**Hand-over note: toy library visit**

The customer is a chain of toy libraries. It lends building sets to families and mends them itself, so every lost or broken piece comes out of its own budget. It wants a plastic construction toy robot figure with two arms, two legs, a head and eyes that can be rolled. A child of six should be able to build it, pose it by hand and take it apart again, without tools.

They expect to buy 150 kits a year.

- **Size:** 240 to 300 mm tall when standing, and no more than 150 g.
- **Movement:** shoulders, elbows, wrists, hips and knees each swing at least 30° either way, and the limbs also turn about their own length. The head turns all the way round.
- **Holding a pose:** it stays as set, even with both arms stretched out and one more 10 g block in each hand.
- **Standing:** unaided, on a shelf that slopes by up to 5° in any direction.
- **Handling:** lifted by the head or by any limb, it stays in one piece.
- **Their blocks:** it must build onto the sets they own. Those blocks are 12 mm thick, with 4 mm studs up to 2.2 mm high on a 12 mm pitch, and 4 mm holes 2.4 mm deep.
- **Surroundings:** it stands posed on a shelf for months, and travels in car boots that reach 50 °C.
- **Repair:** any piece can be replaced alone, and fits whatever its colour. Repeated rebuilding mustn't wear out the joints that carry the figure.
- **Safety:** EN 71-1, for children over three.

The kit should cost us at most €20 to make, with any tooling spread over five years. How and where it's made is open.

---

## What the pose asks of a joint

The joints must hold still by themselves, yet move under a child's hand. I estimate 4 g for an upper arm, 5 g for a forearm and 4 g for a hand, with centres 18, 54 and 90 mm from the shoulder. The extra block sits at 108 mm.

- **Shoulder:** (4×18 + 5×54 + 4×90 + 10×108) g mm = 1,782 g mm, or just under 0.018 N m.
- **Ankle:** one such arm pointing forward, plus half the standing figure (60 g, 7.4 mm ahead of the ankle, 0.004 N m). With the torso's slight lean I take 0.025 N m. This is the worst joint.
- **Hip:** the ankle stands up to 20 mm outboard of the hip. Half of 140 g there gives 0.014 N m.
- **Lifting:** about 1.4 N with both hands full.

## Choosing a joint that needs no tools

| Option | Result |
|---|---|
| Screwed hinges | One axis each, so two or more per joint, and a screwdriver |
| Magnets and steel balls | Small magnets are a hazard if they come loose, and metal adds cost |
| Ball in a closed plastic cup | To let the ball past a 0.37 mm lip, the rim stretches 0.37/8.1 = 4.6%, beyond PETG's elastic range |
| **Ball between two sprung fingers** | Three turns, snaps by hand, one material |

The ball is 17 mm across, with flats 6 mm from its centre to suit the 12 mm blocks. Each finger is printed 0.22 mm too close and presses with an estimated 10 N. The friction torque is 2 × 10 N × 0.3 × 8.5 mm = 0.051 N m, twice the ankle's need. If friction falls to 0.18, 0.031 N m is left. A 12 mm ball would then give only 0.022 N m, and the ankles would sag.

The seat's middle is hollowed by 0.15 mm, so its two rims bear. The studs on a ball lie inside its 8.5 mm radius, so they don't stop it twisting.

## A finger that bends in the right place

Each finger hangs on a web about 2 mm wide and 12 mm deep, between a T slit and a long slot. A 0.8 mm gap at the waist frees its tail, which would otherwise stiffen it. Nominal web stress is 10 N × 9 mm / (12 × 2²/6 mm³) = 11 MPa. The slit ends in ovals of 2.4 × 1.1 mm to spread the strain there.

The barb opens each finger by about 0.4 mm. I estimate 14 N to pull a ball out, ten times the lifting load.

## Height from few shapes

With every link a multiple of 12 mm, the figure builds onto the customer's grid. From floor to crown: 6 (ankle) + 84 (shin) + 32 (splayed thigh) + 18 (pelvis) + 84 (torso) + 36 (neck) + 7 (head) = 267 mm. A 36 mm shin would leave 219 mm, which is too short.

The torso could be one large piece, but then one broken ball would cost the whole torso. A jointed waist would be one more place to sag. I use a cross and a Y, with a long beam pressed across their backs. That beam is the same piece as a shin.

## Joining the torso so that it can be rebuilt

A plain press fit wears with rebuilding. Each arm of the cross and the Y therefore has a rear channel, 22 × 4.8 × 9 mm, whose 1.6 mm walls press a pad on each side of two studs. At an estimated 13 N a pad, each piece holds with 4 × 13 × 0.3 = 16 N. The rear holes in hub and balls are hexagons 4.3 mm across flats, and only locate.

## Head and eyes

The head must turn all round on a ball with two flats, and the eye rings have the same problem. A closed hoop would stretch by 0.73 mm on a 7.8 mm radius, about 9%. Both pieces instead have four curved leaf springs with pips 18° behind the ball's equator. There the round part of the ball spans 96° on each side, and the pips stand 90° apart, so two opposite pips always bear.

The eyes are rings on the front balls of two short beams. One flank stud holds each beam in the head's side, where a slit springs open by 0.2 mm to grip it.

## Twenty pieces without moulds

Eight moulds at only €2,000 each, over 750 kits, come to €21 a kit, which is more than the whole budget. Filament printing needs no tooling and makes a single spare at the price of its plastic and machine time. PLA is cheap too, but it creeps under lasting load and softens near 60 °C. PETG gives more margin.

| Piece | Count | Main size | How it's printed |
|---|---|---|---|
| Chest cross | 1 | four 36 mm arms | rear face down |
| Pelvis Y | 1 | three 36 mm arms | rear face down |
| Long beam | 3 | 84 mm between balls | rear face down |
| Short beam | 4 | 36 mm between balls | rear face down |
| Double clip | 6 | 36 mm between seats | flat, slots upright |
| Foot | 2 | 36 mm, ankle to toe ball | sole down |
| Head | 1 | 24 mm across, 13 mm high | skirt down |
| Eye ring | 2 | 24 mm across, 11.4 mm wide | rear face down |

All are PETG. The flats let the balls leave the bed at 45° (6/8.5 = sin 45°), so they need no support. Webs and leaves bend along the layers. There are no bought parts, cables or hoses.

## Building and mending

1. Press the cross, then the Y, onto the back beam.
2. Snap on upper arms, forearms and hands, then thighs, shins and feet.
3. Snap on the head, press in the eye beams and snap on the rings.

Any piece comes off by hand in reverse. Each spool's print size has to be trimmed to a true 17 mm ball. A ball 0.05 mm small on the radius cuts the preload to 0.17/0.22, and the torque to about 0.04 N m.

## Check against the brief

| Target | Verdict |
|---|---|
| 240 to 300 mm tall | Met: 267 mm to the crown, about 270 mm over the eye rings |
| At most 150 g | Met on the estimate of 120 g, printed with infill; to be weighed |
| Swing of 30° either way | Met: sweeps of 79 to 91°, with about 35° on the worst side |
| Limbs turn, head turns all round, eyes roll | Met, with no stop in 360°: the studs reach 8.0 mm from a ball's centre, inside its 8.5 mm radius |
| Holds a pose with 10 g in each hand | Missed within about 10° of a quarter twist, where the flats face the fingers and the grip fades. Elsewhere 0.051 N m against 0.025 by calculation; friction to be tested |
| Stands on a 5° slope | Met by calculation in the pose drawn: it tips backward at 6.6° (forward 12°, sideways 20°). Missed with both laden arms forward: the weight lies (120×7.4 + 2×1,782)/140 = 32 mm ahead of the ankles, the toes end at 42 mm, and it tips at about atan(10/150) = 4°. Arms back, it lies 19 mm behind, past the heels. The feet must grow before release |
| Lifted by head or limb | Missed for a limb near a quarter twist, where its ball can be drawn out, and for the eye beams, which can be levered off the head. Elsewhere to be tested: estimated 4 N or more at the head and 14 N at a jaw, against 1.4 N |
| Fits 12 mm blocks | Pitch (12 mm) and depths (studs up to 2.2 mm in 2.4 mm holes) met. The 4.05 mm studs press lightly into the customer's 4 mm holes; the grip of the customer's 4 mm studs in plain 4 mm holes is to be tested |
| Months posed, 50 °C | To be tested |
| Built and taken apart by a child of six | No tools needed; the estimated 16 N at the torso and 14 N at a jaw are to be tried with children |
| Single spares in any colour, repeated rebuilding | Spares met if spools are trimmed; wear to be tested |
| EN 71-1 | To be tested |
| €20 a kit | Not costed; printing, one material and eight shapes serve it. Plastic, machine time and labour have to be added up |

The foot has the same jaw as the clip, which alone would end 2.6 mm behind the ankle's centre. The figure's weight acts 7.4 mm ahead of that centre and about 150 mm up, so it would tip backward at atan(10/150) = 4°. Two heels therefore carry the foot's fingers back to 10 mm, which gives atan(17.4/150) = 6.6°. The round way between them is 18.4 mm across, so the 17 mm ball still passes. As they lengthen the fingers, a sideways pull on a heel opens the jaw more easily.

Before release, the two misses near a quarter twist need a 16 mm ball and seats to match: its flats are 2 × √(8² − 6²) = 10.6 mm across, not 12 mm, so the rims of the 12 mm thick fingers still bear on its round part. The torque falls to 2 × 10 N × 0.3 × 8 mm = 0.048 N m; the grip at a quarter twist, the 30° swing and printing without support at 49° (6/8 = sin 49°) are to be tested. A smaller ball also thins the neck, from 12 to 10.6 mm where ball and shank meet, and brings the fingers and eye rings nearer to the shank. The neck, its notches, the rings and every swing limit therefore have to be worked out anew; the model printed below still has the 17 mm ball with its seats.

Other trade-offs:

- All the springs are plastic, so they will relax somewhat over months or in heat. With half the preload gone, 0.051 N m falls to the ankle's 0.025, so the loss has to be worked out before release, and the webs redrawn if it's too great.
- A limb forced past its stop levers the ball over the seat's rim, and can strain a finger for good. The jaw or neck has to be reshaped to spare it.
- The head nods only a degree or two.
- Each eye beam hangs on one short stud and can be levered off it, so the figure shouldn't be lifted by its eyes. As they belong to the head, each beam still needs a second hold there.

design.py (build123d, millimetres) builds the pieces and their assembly, and ends with product, the parts list, where each made piece names the folder of its shop programs. Its other words: bodies: what moves as one, the first standing still; joins: how the copies of a body hold; joints: a tree, each at 0 in the pose drawn; order: each copy with the way it comes from, and how far; show: about six seconds of the product at work; yearly: how many are made in a year; spec: the ratings, loads, sizes and flows of such a product; drives: what moves each axis; tools: tool points with their payload.

FILE: design.py
"""Alex the Robot: a hand-posed figure of ball-ended beams and springy jaw clips, printed in PETG."""
from math import asin, atan2, cos, degrees, radians, sin, sqrt, tan

from build123d import *


# The building system
PITCH = 12  # studs, holes and ball centres
THICK = 12  # every block, front to back
HALF = THICK / 2
LINK = 3 * PITCH  # clip, foot, short beam, and each arm of the cross and the Y
LONG = 7 * PITCH
EDGE = 0.4  # chamfer on the edges of the front and rear faces
HOLE_D = 4
HOLE_DEPTH = 2.4
PRESS = 0.05  # a stud over a plain hole, on the diameter; the figure stands on the sprung holes alone
STUD_D = HOLE_D + PRESS
STUD_H = 1.8
FLANK_STUD_H = 2.2
LEAD_IN = 0.3  # on studs and in holes

# The rear of cross and Y, which take the back beam's studs: 17 N on or off, with nothing crushed
CHANNEL_L, CHANNEL_WALL, CHANNEL_DEPTH = 22, 1.6, 9  # behind the two studs of each arm; its walls are the springs
PAD_W = 2.4  # on each wall, at each stud
GRIP = 0.2  # a stud springs its two pads apart by this much: 13 N a wall, at 16 MPa
PILOT_AF = 4.3  # the holes in ball and hub only locate, so that a row of studs goes home under a thumb

# Balls and shanks
BALL_R = 8.5
TIP = 5.8  # ball centre to its tip flat
TIP_EDGE = 0.6  # where the tip flat meets the front and rear flats
SHANK_W = 8
NOTCH = 1.5  # depth of the V between ball and shank, which lets a jaw swing further
CORNER_NOTCH = 1.6
CROSS_ARMS, Y_ARMS = 4, 3

# The jaw of clip and foot, about its ball's centre, with the mouth toward -x
# A joint slips at 54 N mm in swing and pitch and at 74 in twist (friction 0.3); an ankle needs 25 with both arms out and laden
PRELOAD = 0.22  # each finger is printed this much closer than the ball lets it sit: 10 N, and 15 MPa in its web
SEAT_HOLLOW = 0.15  # the seat's middle stands clear, so that its two rims bear and brake the ball about every axis
JAW_REACH = 2.6  # the fingers end this far past the ball's centre
JAW_HALF_W = 12
JAW_HEEL = 2  # the outer corner of a finger, past the ball's centre
JAW_CORNER_R = 1
FLANK_ANGLE = 16.3
MOUTH_LEAD_IN = 1.1  # the barb behind it bends each finger by 0.4 and its web to 24 MPa: 14 N to pull the ball out
SEAT_EDGE = 0.2
SLOT_W = 2
SLOT_START = 9.4
TAIL_ROOT, TAIL_TIP = 1.8, 1.4  # the free tail between slot and flank
WAIST_GAP = 0.8
TAIL_EDGE = 0.4  # chamfer on each side of the waist gap
SLIT_W = 0.7
SLIT_AT = 8.7
SLIT_LENGTH = 5.5
SLIT_END_L, SLIT_END_W, SLIT_END_ANGLE = 2.4, 1.1, 22  # oval ends spread the web's strain, where the slit's own would crack it
SLIT_RELIEF_R = 4.6  # blunts the feather edge where the seat breaks into the T slit
FOOT_GAP_AT = 19
FOOT_HEEL = 8  # a foot's fingers run on this much further back than a clip's: it tips backward at 6.6 degrees, not at 4

# Head and eye rings
ROUND_R = 12
RIM_HOLES = 4
HEAD_TOP, HEAD_SKIRT = 7, 6  # above and below the neck ball's centre
HEAD_EDGE = 0.6
HEAD_HOLES_AT = -0.8
NOSE_LEAD_IN = 0.7
CEILING = TIP + 0.2  # clear of the neck ball's tip
SEAT_PLAY = 0.15  # the ball's way into head and ring, on the radius
LEAF_TAPER, LEAF_GAP = 0.6, 0.5  # a curved leaf spring between each two rim holes, tapered for even stress
HEAD_LEAF_T, RING_LEAF_T = 1.5, 1.7  # at the root; the head's are softer, since two of them stand beside its slit
HEAD_LEAF_TOP, RING_LEAF_TOP = 1.6, 2  # past the ball's equator
RUN_OUT, RUN_OUT_ARC = 0.9, 12  # depth and degrees of the relief over a leaf's root
LEAF_ROOT, LEAF_END, PIP_AT = 16, 75, 64  # degrees round from a rim hole
PIP_R, PIP_BELOW = 1.5, 18  # the leaf's pip, and its degrees behind the ball's equator
PIP_PRELOAD = 0.25  # 3 to 4 N a pip; snapping bends the leaf by 0.73, to 26 MPa at most; 4 N or more to pull head or ring off
SPLIT_W, SPLIT_TOP = 0.6, 3.8  # the slit through the head's side holes
SPLIT_END_L, SPLIT_END_W, SPLIT_END_R = 3, 2.8, 1  # its end: upright sides spread the pull across the layers
EYE_GRIP = 0.2  # an eye beam's stud springs that slit open by this much
SMILE_DEPTH, SMILE_W = 0.4, 1.2
SMILE_AT, SMILE_R = 5.5, 2.6
DIMPLE_AT, DIMPLE_D = (-6, 3), 1.8
DASH_AT, DASH_LENGTH, DASH_ANGLE = (5.8, 2), 3.2, 20
RING_BORE = 16.4
RING_SEAT_AT = 22  # degrees past the equator that the seat reaches, so that a push can't wedge the ball in it
RING_OUTER_EDGE, RING_INNER_EDGE = 2, 1.2
RING_REAR = 5.4  # behind the ball's centre, which leaves the ring room to tip toward the head
RING_REAR_EDGE = 0.7  # a chamfer for a round, so that the wall behind the leaves stands on the bed
EYE_OFFSET = ROUND_R + SHANK_W / 2

# The pose: swing in the parent's plane, tilt out of it, twist about the link
LEAN = 2.9
HEAD_TURN = -32.5
SHOULDER = {"right": (37.5, 0, 5.5), "left": (-34.5, -11.5, 11.5)}
ELBOW = {"right": (27.5, -5, -20), "left": (-33.5, -2, 3.5)}
WRIST = {"right": (17, 1, 5.5), "left": (-10.5, -13.5, -1.5)}
HIP = {"right": (32, 2.5, -7.5), "left": (-33.5, -5.5, 3.5)}
KNEE = {"right": (26, -6.5, -3.5), "left": (-26.5, 1.5, -6)}
FOOT_TURN = {"right": 1, "left": -4.5}
EYE_DIP = 3.5
RING_TIP = {"right": 3, "left": -9}
RING_CLOCK = 45


def stud(height):
    """A stud standing on z = 0."""
    with BuildPart() as part:
        Cylinder(STUD_D / 2, height, align=(Align.CENTER, Align.CENTER, Align.MIN))
        chamfer(part.edges().sort_by(Axis.Z)[-1], LEAD_IN)
    return part.part


def stud_hole(d=HOLE_D, lead_in=LEAD_IN):
    """The room of a stud's hole under z = 0, with its lead-in running out past the face."""
    r = d / 2
    with BuildPart() as part:
        with BuildSketch(Plane.XZ):
            Polygon((0, -HOLE_DEPTH), (r, -HOLE_DEPTH), (r, -lead_in), (r + 2 * lead_in, lead_in), (0, lead_in), align=None)
        revolve(axis=Axis.Z)
    return part.part


def pilot_hole():
    """A hole that only locates its stud. Six flats can't bind all round, as a bore does that prints small."""
    mouth = PILOT_AF / 2 + 3 * LEAD_IN
    with BuildPart() as part:
        with BuildSketch():
            RegularPolygon(PILOT_AF / 2, 6, major_radius=False)
        extrude(amount=-HOLE_DEPTH)
        with BuildSketch(Plane.XZ):
            Polygon((0, LEAD_IN - mouth), (mouth, LEAD_IN), (0, LEAD_IN), align=None)
        revolve(axis=Axis.Z)
    return part.part


def split_hole(grip):
    """Two halves of a stud's hole, on springy walls, that stand closer across y than the stud lets them."""
    with BuildPart() as part:
        with Locations((0, grip / 2, 0)):
            add(stud_hole(STUD_D, LEAD_IN + grip / 2))
        with Locations((0, -grip / 2, 0)):
            add(stud_hole(STUD_D, LEAD_IN + grip / 2), mode=Mode.INTERSECT)
    return part.part


def channel():
    """The room under z = 0 for two studs in an arm. Its walls spring as a toy brick's do, and press a pad on each side of each stud."""
    width = SHANK_W - 2 * CHANNEL_WALL
    with BuildPart() as part:
        with BuildSketch():
            SlotOverall(CHANNEL_L, width)
        extrude(amount=-CHANNEL_DEPTH)
        with BuildSketch():
            with GridLocations(PITCH, width, 2, 2):
                Rectangle(PAD_W, width / 2)
        extrude(amount=-HOLE_DEPTH, mode=Mode.SUBTRACT)
        with GridLocations(PITCH, 0, 2, 1):
            add(split_hole(GRIP))
    return part.part


def with_studs(block, places):
    """A stud on the front at each place."""
    with BuildPart() as part:
        add(block)
        with Locations(*[Pos(0, 0, HALF) * place for place in places]):
            add(stud(STUD_H))
    return part.part


def with_rear(block, room, places):
    """That hole or channel in the rear face at each place."""
    with BuildPart() as part:
        add(block)
        with Locations(*[place * Pos(0, 0, -HALF) * Rot(180, 0, 0) for place in places]):
            add(room, mode=Mode.SUBTRACT)
    return part.part


def with_ball(shank, at):
    """A ball at x = at on the end of a shank: flats at front, rear and tip, a tip hole and the neck's notches."""
    with BuildPart() as ball:
        Sphere(BALL_R)
        with BuildSketch(Plane.XZ) as flats:
            with Locations((TIP, 0)):
                Rectangle(2 * BALL_R, THICK, align=(Align.MAX, Align.CENTER))
            chamfer(flats.vertices().group_by(Axis.X)[-1], TIP_EDGE)
        extrude(amount=PITCH, both=True, mode=Mode.INTERSECT)
        with Locations(Plane.YZ.offset(TIP)):
            add(stud_hole(), mode=Mode.SUBTRACT)
    with BuildPart() as part:
        add(shank)
        with Locations((at, 0, 0)):
            add(ball.part)
        with BuildSketch(Plane.XZ):
            with Locations((at - PITCH / 2, HALF), (at - PITCH / 2, -HALF)):
                RegularPolygon(NOTCH, 4)
        extrude(amount=PITCH, both=True, mode=Mode.SUBTRACT)
    return part.part


def star(arms, reach):
    """Equal ball-ended arms round the origin, the first along +x."""
    with BuildPart() as shank:
        with BuildSketch(Plane.YZ) as section:
            Rectangle(SHANK_W, THICK)
            chamfer(section.vertices(), EDGE)
        extrude(amount=reach - PITCH / 2)
        with BuildSketch():  # the notch runs on round the shank's corners, for the swing
            with Locations((reach - PITCH / 2, SHANK_W / 2), (reach - PITCH / 2, -SHANK_W / 2)):
                RegularPolygon(CORNER_NOTCH, 4)
        extrude(amount=THICK, both=True, mode=Mode.SUBTRACT)
    with BuildPart() as part:
        with PolarLocations(0, arms):
            add(with_ball(shank.part, reach))
    return part.part


def studded_star(arms):
    hub, balls = Pos(0, 0), PolarLocations(LINK, arms).locations
    block = with_studs(star(arms, LINK), [hub, *PolarLocations(PITCH, arms), *PolarLocations(2 * PITCH, arms), *balls])
    block = with_rear(block, pilot_hole(), [hub, *balls])
    return with_rear(block, channel(), PolarLocations(LINK / 2, arms))


def beam(length):
    """A ball at each end, a front stud at each pitch, and flank studs half way between those of the shank."""
    count = length // PITCH + 1
    places = GridLocations(PITCH, 0, count, 1).locations
    with BuildPart() as part:
        add(with_rear(with_studs(star(2, length / 2), places), stud_hole(), places))
        with Locations(Plane.XZ.offset(SHANK_W / 2), Plane.XZ.reverse().offset(SHANK_W / 2)):
            with GridLocations(PITCH, 0, count - 3, 1):
                add(stud(FLANK_STUD_H))
    return part.part


def flank(x):
    """Half the width of a jaw's wedge at x."""
    return JAW_HALF_W - (x + JAW_HEEL) * tan(radians(FLANK_ANGLE))


def seat():
    """The ball's room between two fingers, each turned in about its web by the preload: hollow between its rims, with a flared mouth."""
    rim = sqrt(BALL_R**2 - (HALF - SEAT_EDGE) ** 2)
    throat = JAW_REACH - MOUTH_LEAD_IN
    throat_r = sqrt(BALL_R**2 - (throat + PRELOAD / 2) ** 2) - PRELOAD
    with BuildPart() as round_seat:
        with BuildSketch(Plane.XZ):
            with BuildLine():
                ThreePointArc((rim, SEAT_EDGE - HALF), (BALL_R + SEAT_HOLLOW, 0), (rim, HALF - SEAT_EDGE))
                Polyline((rim, HALF - SEAT_EDGE), (rim, THICK), (0, THICK), (0, -THICK), (rim, -THICK), (rim, SEAT_EDGE - HALF))
            make_face()
        revolve(axis=Axis.Z)
    with BuildPart() as part:
        with Locations((PRELOAD / 2, PRELOAD, 0)):
            add(round_seat.part)
        with Locations((PRELOAD / 2, -PRELOAD, 0)):
            add(round_seat.part, mode=Mode.INTERSECT)
        with BuildSketch():
            Polygon((0, 0), (0, throat_r - throat), (-JAW_REACH, throat_r + MOUTH_LEAD_IN), (-PITCH, throat_r + MOUTH_LEAD_IN), (-PITCH, 0), align=None)
        revolve(axis=Axis.X)  # the mouth, and on past it the ball's way between a foot's heels
    return part.part


def jaw(length, gap_at, heel=0):
    """A wedge with a jaw at the origin. Each finger hangs on the web between the T slit and its slot; its tail ends at gap_at."""
    slot = [(x, flank(x) - tail - SLOT_W / 2) for x, tail in ((SLOT_START, TAIL_ROOT), (gap_at, TAIL_TIP))]
    with BuildPart() as part:
        with BuildSketch() as outline:
            side = [(-JAW_REACH - heel, HALF), (-JAW_HEEL - heel, flank(-JAW_HEEL - heel)), (length, flank(length))]
            Polygon(*[(x, -y) for x, y in side], *side[::-1], align=None)
            fillet([v for v in outline.vertices() if abs(v.Y) > JAW_HALF_W - EDGE], JAW_CORNER_R)
        extrude(amount=HALF, both=True)
        chamfer([e for e in part.edges() if abs(e.center().Z) > HALF - EDGE and abs(e.center().Y) > HALF], EDGE)
        add(seat(), mode=Mode.SUBTRACT)
        with BuildSketch():
            SlotArc(Edge.make_line(*slot), SLOT_W)
            with Locations(slot[1]):
                Rectangle(WAIST_GAP, PITCH, align=(Align.CENTER, Align.MIN))
            with Locations((gap_at, flank(gap_at))):
                RegularPolygon(WAIST_GAP / 2 + TAIL_EDGE, 4)
            with Locations((SLIT_AT, (SLIT_LENGTH - SLIT_END_W) / 2)):
                Ellipse(SLIT_END_L / 2, SLIT_END_W / 2, rotation=-SLIT_END_ANGLE)
            mirror(about=Plane.XZ)
            Rectangle(SLIT_AT, SLIT_W, align=(Align.MIN, Align.CENTER))
            with Locations((SLIT_AT, 0)):
                Rectangle(SLIT_W, SLIT_LENGTH - SLIT_END_W)
        extrude(amount=THICK, both=True, mode=Mode.SUBTRACT)
        with BuildSketch(Plane.YZ):
            Circle(SLIT_RELIEF_R)
            Rectangle(SLIT_LENGTH - SLIT_END_W, THICK, mode=Mode.INTERSECT)
        extrude(amount=SLIT_AT, mode=Mode.SUBTRACT)
    return part.part


def make_chest_cross():
    return studded_star(CROSS_ARMS)


def make_pelvis_y():
    return studded_star(Y_ARMS)


def make_long_beam():
    return beam(LONG)


def make_short_beam():
    return beam(LINK)


def make_clip():
    with BuildPart() as part:
        add(jaw(LINK / 2, LINK / 2))
        mirror(about=Plane.YZ.offset(LINK / 2))
    places = [Pos(PITCH, 0), Pos(2 * PITCH, 0)]
    return with_rear(with_studs(part.part, places), stud_hole(), places)


def make_foot():
    block = with_ball(jaw(LINK - PITCH / 2, FOOT_GAP_AT, FOOT_HEEL), LINK)
    places = [Pos(x, 0) for x in range(PITCH, LINK + 1, PITCH)]
    return with_rear(with_studs(block, places), stud_hole(), places)


def rim_holes(z=0):
    return [Pos(0, 0, z) * turn * Plane.YZ.offset(ROUND_R).location for turn in PolarLocations(0, RIM_HOLES)]


def polar(r, angle):
    return r * cos(radians(angle)), r * sin(radians(angle))


def with_leaves(block, top, root_t):
    """A round seat, open toward -z, with four tapered leaves. However the ball is turned, the pips of two opposite ones lie
    behind its equator and draw it up into the seat; the other two stand over its flats and take over as it turns."""
    way = BALL_R + SEAT_PLAY
    tip_t = root_t - LEAF_TAPER
    wall, eaves, run_out = way + root_t + LEAF_GAP, top + LEAF_GAP, way + RUN_OUT
    pip = BALL_R + PIP_R - PIP_PRELOAD
    span = LEAF_END - LEAF_ROOT
    tip = span - degrees(SLIT_W / way)
    with BuildPart() as gap:
        with BuildSketch(Plane.XZ):  # over the leaf, with a roof at 45 degrees to print
            Polygon((HALF, top), (wall, top), (wall, eaves), (wall - CEILING + eaves, CEILING), (HALF, CEILING), align=None)
        revolve(axis=Axis.Z, revolution_arc=span)
        with BuildSketch(Plane.XZ.rotated((0, 0, -RUN_OUT_ARC))):  # on over its root, so that no corner lies on its stretched face
            Polygon((HALF, top), (run_out, top), (HALF, top + run_out - HALF), align=None)
        revolve(axis=Axis.Z, revolution_arc=RUN_OUT_ARC)
        with BuildSketch(Plane.XY.offset(eaves)):  # behind the leaf and round its tip
            with BuildLine():
                ThreePointArc((way + root_t, 0), polar(way + (root_t + tip_t) / 2, tip / 2), polar(way + tip_t, tip))
                Polyline(polar(way + tip_t, tip), polar(HALF, tip), polar(HALF, span), polar(wall, span))
                RadiusArc(polar(wall, span), (wall, 0), wall)
                SagittaArc((wall, 0), (way + root_t, 0), LEAF_GAP / 2)
            make_face()
        extrude(amount=THICK, dir=(0, 0, -1))
    with BuildPart() as part:
        add(block)
        with BuildSketch(Plane.XZ):
            Polygon((0, -THICK), (way, -THICK), (way, LEAF_GAP), (HALF, LEAF_GAP + way - HALF), (0, LEAF_GAP), align=None)
        revolve(axis=Axis.Z, mode=Mode.SUBTRACT)
        with Locations((0, 0, -pip * sin(radians(PIP_BELOW)))):
            with PolarLocations(pip * cos(radians(PIP_BELOW)), RIM_HOLES, start_angle=PIP_AT):
                Sphere(PIP_R)
        with PolarLocations(0, RIM_HOLES, start_angle=LEAF_ROOT):
            add(gap.part, mode=Mode.SUBTRACT)
    return part.part


def make_head():
    """A cap that snaps over the neck ball and turns on it; the nose is toward +x."""
    with BuildPart() as cap:
        with Locations((0, 0, -HEAD_SKIRT)):
            Cylinder(ROUND_R, HEAD_SKIRT + HEAD_TOP, align=(Align.CENTER, Align.CENTER, Align.MIN))
        chamfer(cap.edges().filter_by(GeomType.CIRCLE), HEAD_EDGE)
        Sphere(BALL_R, arc_size2=degrees(asin(CEILING / BALL_R)), align=None, mode=Mode.SUBTRACT)
    with BuildPart() as part:
        add(with_leaves(cap.part, HEAD_LEAF_TOP, HEAD_LEAF_T))
        with Locations(*rim_holes(HEAD_HOLES_AT)[::2]):  # nose and nape
            add(stud_hole(lead_in=NOSE_LEAD_IN), mode=Mode.SUBTRACT)
        with Locations(*[place * Rot(0, 0, 90) for place in rim_holes(HEAD_HOLES_AT)[1::2]]):  # for the eye beams
            add(split_hole(EYE_GRIP), mode=Mode.SUBTRACT)
        with BuildSketch(Plane.XZ):  # a slit through both, on which the crown springs
            with Locations((0, SPLIT_TOP)):
                Rectangle(SPLIT_W, THICK, align=(Align.CENTER, Align.MAX))
                RectangleRounded(SPLIT_END_L, SPLIT_END_W, SPLIT_END_R)
        extrude(amount=2 * ROUND_R, both=True, mode=Mode.SUBTRACT)
        with BuildSketch(Plane.XY.offset(HEAD_TOP)):  # the smiley
            SlotArc(Edge.make_three_point_arc((-SMILE_AT, -SMILE_R), (SMILE_R - SMILE_AT, 0), (-SMILE_AT, SMILE_R)), SMILE_W)
            with Locations(DIMPLE_AT):
                Circle(DIMPLE_D / 2)
            with Locations(DASH_AT):
                SlotOverall(DASH_LENGTH, SMILE_W, rotation=DASH_ANGLE)
            mirror(about=Plane.XZ)
        extrude(amount=-SMILE_DEPTH, mode=Mode.SUBTRACT)
    return part.part


def make_eye_ring():
    """A rounded ring that snaps over a ball from its tip."""
    with BuildPart() as ring:
        with BuildSketch(Plane.XZ) as section:
            with Locations((ROUND_R, HALF)):
                Rectangle(ROUND_R - RING_BORE / 2, HALF + RING_REAR, align=(Align.MAX, Align.MAX))
            chamfer(section.vertices().group_by(Axis.X)[-1].sort_by(Axis.Y)[0], RING_REAR_EDGE)
            fillet(section.vertices().group_by(Axis.X)[-1], RING_OUTER_EDGE)
            fillet(section.vertices().group_by(Axis.X)[0].sort_by(Axis.Y)[-1], RING_INNER_EDGE)
            lip_r, lip_z = polar(BALL_R, RING_SEAT_AT)
            Polygon((BALL_R, 0), (BALL_R, lip_z + BALL_R - lip_r), (lip_r, lip_z), align=None)
            Circle(BALL_R, mode=Mode.SUBTRACT)
        revolve(axis=Axis.Z)
    with BuildPart() as part:
        add(with_leaves(ring.part, RING_LEAF_TOP, RING_LEAF_T))
        with Locations(*rim_holes()):
            add(stud_hole(), mode=Mode.SUBTRACT)
    return part.part


# Where the pieces stand. Each limb's frame lies on its upper ball, x along the limb, z toward its studs.
SIDES = ("right", "left")
ARM_WAY = {"right": 180, "left": 0}
LEG_WAY = {"right": 210, "left": 330}
ALONG = Pos(LINK, 0, 0)
MIDDLE = Pos(LINK / 2, 0, 0)


def posed(swing, tilt, twist):
    return Rot(0, 0, swing) * Rot(0, tilt, 0) * Rot(twist, 0, 0)


def leg(chest, side):
    """The frames of hip and knee, and the ankle's centre."""
    hip = chest * Pos(0, -LONG, 0) * Rot(0, 0, LEG_WAY[side]) * ALONG * posed(*HIP[side])
    knee = hip * ALONG * posed(*KNEE[side])
    return hip, knee, (knee * Pos(LONG, 0, 0)).position


upright = Rot(90 + LEAN, 0, 0)
stance = leg(upright, "left")[2] - leg(upright, "right")[2]
level = Rot(0, degrees(atan2(stance.Z, stance.X)), 0) * upright  # both soles on the floor
chest = Pos(0, 0, HALF - leg(level, "right")[2].Z) * level
neck = chest * Pos(0, LINK, 0) * Rot(-90, 0, HEAD_TURN - 90)
frame = {}
for side in SIDES:
    frame[side, "shoulder"] = chest * Rot(0, 0, ARM_WAY[side]) * ALONG * posed(*SHOULDER[side])
    frame[side, "elbow"] = frame[side, "shoulder"] * ALONG * posed(*ELBOW[side])
    frame[side, "wrist"] = frame[side, "elbow"] * ALONG * posed(*WRIST[side])
    frame[side, "hip"], frame[side, "knee"], ankle = leg(chest, side)
    frame[side, "ankle"] = Pos(ankle) * Rot(0, 0, FOOT_TURN[side] - 90)
    frame[side, "eye"] = neck * Pos(0, EYE_OFFSET if side == "left" else -EYE_OFFSET, HEAD_HOLES_AT) * Rot(0, EYE_DIP, 0)
    frame[side, "ring"] = frame[side, "eye"] * MIDDLE * Rot(0, 90 + RING_TIP[side], RING_CLOCK)

if __name__ == "__main__":
    long_beam, short_beam, clip, foot, eye_ring = make_long_beam(), make_short_beam(), make_clip(), make_foot(), make_eye_ring()
    assembly = Compound(children=[
        chest * make_chest_cross(),  # Chest cross-1
        chest * Pos(0, -LONG, 0) * Rot(0, 0, 90) * make_pelvis_y(),  # Pelvis Y-1
        chest * Pos(0, -LONG / 2, -THICK) * Rot(0, 0, 90) * long_beam,  # Long beam-1
        frame["right", "knee"] * Pos(LONG / 2, 0, 0) * long_beam,  # Long beam-2
        frame["left", "knee"] * Pos(LONG / 2, 0, 0) * long_beam,  # Long beam-3
        frame["right", "shoulder"] * clip,  # Green clip-1
        frame["left", "shoulder"] * clip,  # Green clip-2
        frame["right", "wrist"] * clip,  # Green clip-3
        frame["left", "wrist"] * clip,  # Green clip-4
        frame["right", "hip"] * clip,  # Blue clip-1
        frame["left", "hip"] * clip,  # Blue clip-2
        frame["right", "elbow"] * MIDDLE * short_beam,  # Orange short beam-1
        frame["left", "elbow"] * MIDDLE * short_beam,  # Red short beam-1
        frame["right", "ankle"] * foot,  # Red foot-1
        frame["left", "ankle"] * foot,  # Orange foot-1
        neck * make_head(),  # Head-1
        *[frame[side, "eye"] * short_beam for side in SIDES],  # Blue short beam
        *[frame[side, "ring"] * eye_ring for side in SIDES],  # Eye ring
    ])

RED, ORANGE, YELLOW, GREEN, BLUE = "#c80a08", "#f0500a", "#f0b010", "#109c20", "#1c82d2"
PIECES = {
    "Chest cross": ("chest_cross", RED),
    "Pelvis Y": ("pelvis_y", RED),
    "Long beam": ("long_beam", YELLOW),
    "Orange short beam": ("short_beam", ORANGE),
    "Red short beam": ("short_beam", RED),
    "Blue short beam": ("short_beam", BLUE),
    "Green clip": ("clip", GREEN),
    "Blue clip": ("clip", BLUE),
    "Red foot": ("foot", RED),
    "Orange foot": ("foot", ORANGE),
    "Head": ("head", ORANGE),
    "Eye ring": ("eye_ring", YELLOW),
}
# Each limb from the torso outward: joint, the link that it moves, and that link's piece
LIMBS = {
    ("right", "Chest cross-1"): [("shoulder", "upper arm", "Green clip-1"), ("elbow", "forearm", "Orange short beam-1"), ("wrist", "hand", "Green clip-3")],
    ("left", "Chest cross-1"): [("shoulder", "upper arm", "Green clip-2"), ("elbow", "forearm", "Red short beam-1"), ("wrist", "hand", "Green clip-4")],
    ("right", "Pelvis Y-1"): [("hip", "thigh", "Blue clip-1"), ("knee", "shin", "Long beam-2"), ("ankle", "foot", "Red foot-1")],
    ("left", "Pelvis Y-1"): [("hip", "thigh", "Blue clip-2"), ("knee", "shin", "Long beam-3"), ("ankle", "foot", "Orange foot-1")],
}
# Degrees from the pose until jaw and shank meet. First the swing in the jaw's plane, 40 to 45 degrees each way from
# straight; then the turn out of that plane, once the link is swung straight. At an ankle the shin stands square to the jaw.
# The twist runs all round, but within some 10 degrees of a quarter turn the ball's flats face the fingers: there the
# grip fades, and the ball can be drawn out.
RANGES = {
    "right shoulder": {"lean": [-82, 8], "tilt": [-57, 61]},
    "right elbow": {"lean": [-71, 10], "tilt": [-72, 58]},
    "right wrist": {"lean": [-56, 26], "tilt": [-105, 61]},
    "left shoulder": {"lean": [-8, 81], "tilt": [-72, 60]},
    "left elbow": {"lean": [-9, 70], "tilt": [-56, 85]},
    "left wrist": {"tilt": [-25, 55], "lean": [-78, 61]},
    "right hip": {"lean": [-78, 13], "tilt": [-80, 46]},
    "right knee": {"tilt": [-71, 15], "lean": [-98, 91]},
    "right ankle": {"tilt": [-8, 14], "lean": [-180, 5]},
    "left hip": {"lean": [-10, 79], "tilt": [-62, 58]},
    "left knee": {"tilt": [-17, 71], "lean": [-92, 100]},
    "left ankle": {"tilt": [-12, 11], "lean": [-180, 6]},
}
OUT_OF_THE_WAY = {"right hip": {"right shoulder.lean": -38}}  # the hanging hand would meet the raised shin
# An eye ring spins on its ball, and tips until it meets its beam or the head
RING_RANGES = {"right": {"tilt": [-14, 20], "lean": [-11, 21]}, "left": {"tilt": [-26, 8], "lean": [-15, 11]}}
bodies = {
    "torso": ["Chest cross-1", "Pelvis Y-1", "Long beam-1"],
    "head": ["Head-1", "Blue short beam-1", "Blue short beam-2"],  # a hand can also turn each eye beam on its one pressed stud
}
# The neck is a ball in a seat, and nods a degree or two until its tip flat meets the ceiling
joints = [{"name": "neck", "type": "hinge", "on": "torso", "moves": "head", "at": neck.position, "axis": Plane(neck).z_dir, "holds_by": ["Head-1", "Chest cross-1"]}]
for n, side in enumerate(SIDES, 1):
    place = Plane(frame[side, "ring"])
    bodies[f"{side} eye"] = [f"Eye ring-{n}"]
    joints.append({
        "name": f"{side} eye", "type": "ball", "on": "head", "moves": f"{side} eye", "at": place.origin,
        "axis": place.z_dir, "range": RING_RANGES[side], "holds_by": [f"Eye ring-{n}", f"Blue short beam-{n}"],
    })
limb_steps, snaps = [], []
for (side, parent), links in LIMBS.items():
    on = "torso"
    for joint, link, piece in links:
        name, place = f"{side} {joint}", Plane(frame[side, joint])
        jaw_of = {"elbow": "shoulder", "knee": "hip"}.get(joint, joint)
        pair = [piece, parent] if jaw_of == joint else [parent, piece]  # the jaw, then the ball
        swing, ends = next(iter(RANGES[name].items()))
        straight = {} if joint == "ankle" else {f"{name}.{swing}": round(sum(ends) / 2)}
        joints.append({
            "name": name, "type": "ball", "on": on, "moves": f"{side} {link}", "at": place.origin,
            "axis": place.z_dir if joint == "ankle" else place.x_dir, "range": RANGES[name], "holds_by": pair,
            # nothing locks: only the full turn out of the plane needs the link straight first
            "after": {**straight, **OUT_OF_THE_WAY.get(name, {})},
            "lifted": joint in ("hip", "knee", "ankle"),
        })
        bodies[f"{side} {link}"] = [piece]
        snaps.append([*pair, "snap"])  # the snap keeps the ball in its seat, and lets it turn
        limb_steps.append({"put": [piece], "from": Plane(frame[side, jaw_of]).x_dir, "travel": 20})
        on, parent = f"{side} {link}", piece

ARMS_UP = {"right shoulder.lean": -70, "right elbow.lean": -58, "right wrist.lean": -40, "left shoulder.lean": 68, "left elbow.lean": 58, "left wrist.tilt": 42}
WAVE = {"right elbow.lean": -10, "right wrist.lean": 10, "left elbow.lean": 10, "left wrist.tilt": -10}
ARMS_OUT = {"right shoulder.lean": -38, "right elbow.lean": -30, "right wrist.lean": -14, "left shoulder.lean": 36, "left elbow.lean": 30, "left wrist.tilt": 16}
EYES_ROLLED = {"right eye.tilt": 16, "left eye.tilt": -20}
HANDS_TURNED = {"right wrist.turn": 70, "left wrist.turn": -70}
LEFT_STEP = {"left hip.lean": 30, "left knee.tilt": 25}
RIGHT_STEP = {"right hip.lean": -30, "right knee.tilt": -25}
LEFT_TOE, RIGHT_TOE = {"left ankle.lean": -45}, {"right ankle.lean": -45}


def at_rest(pose):
    return dict.fromkeys(pose, 0)


product = {
    "name": "Alex the Robot, construction figure",
    "yearly": 150,
    "pieces": {name: {"folder": folder, "material": "PETG", "finish": f"{colour} plastic"} for name, (folder, colour) in PIECES.items()},
    "bodies": bodies,
    "joins": [
        ["Chest cross-1", "Long beam-1", "press"],
        ["Pelvis Y-1", "Long beam-1", "press"],
        *[[f"Blue short beam-{n}", "Head-1", "press"] for n in (1, 2)],
        *[[f"Eye ring-{n}", f"Blue short beam-{n}", "snap"] for n in (1, 2)],
        ["Head-1", "Chest cross-1", "snap"],
        *snaps,
    ],
    "joints": joints,
    "drives": [],  # posed by hand: it has no motor, cable, board or supply
    "tools": [{"on": f"Green clip-{n}", "at": (frame[side, "wrist"] * ALONG).position, "payload_kg": 0.01} for n, side in enumerate(SIDES, 3)],  # one more block in each hand, an estimate
    "order": [
        {"put": ["Long beam-1"]},
        {"put": ["Chest cross-1"], "from": Plane(chest).z_dir, "travel": 10},
        {"put": ["Pelvis Y-1"], "from": Plane(chest).z_dir, "travel": 10},
        *limb_steps,
        {"put": ["Head-1"], "from": Plane(neck).z_dir, "travel": 20},
        {"put": ["Blue short beam-1"], "from": -Plane(neck).y_dir, "travel": 10},
        {"put": ["Blue short beam-2"], "from": Plane(neck).y_dir, "travel": 10},
        *[{"put": [f"Eye ring-{n}"], "from": Plane(frame[side, "ring"]).z_dir, "travel": 20} for n, side in enumerate(SIDES, 1)],
    ],
    "show": [
        {"move": {**ARMS_UP, "neck": -HEAD_TURN}, "seconds": 0.9},
        {"move": {**WAVE, **EYES_ROLLED, "neck": 75}, "seconds": 0.6},
        {"move": {**ARMS_UP, **at_rest(EYES_ROLLED), "neck": -10}, "seconds": 0.6},
        {"move": {**ARMS_OUT, **LEFT_STEP, "neck": -HEAD_TURN}, "seconds": 0.7},
        {"move": {**HANDS_TURNED, **LEFT_TOE}, "seconds": 0.6},
        {"move": at_rest(LEFT_TOE), "seconds": 0.3},
        {"move": {**at_rest(HANDS_TURNED), **at_rest(LEFT_STEP)}, "seconds": 0.6},
        {"move": RIGHT_STEP, "seconds": 0.6},
        {"move": RIGHT_TOE, "seconds": 0.3},
        {"move": at_rest(RIGHT_TOE), "seconds": 0.3},
        {"move": {**at_rest(ARMS_OUT), **at_rest(RIGHT_STEP), "neck": 0}, "seconds": 0.8},
    ],
    # It stands unaided, and tips backward only on a slope of 6.6 degrees (forward 12, sideways 20)
    "spec": {"size": [None, None, 267], "grams": 120},
}
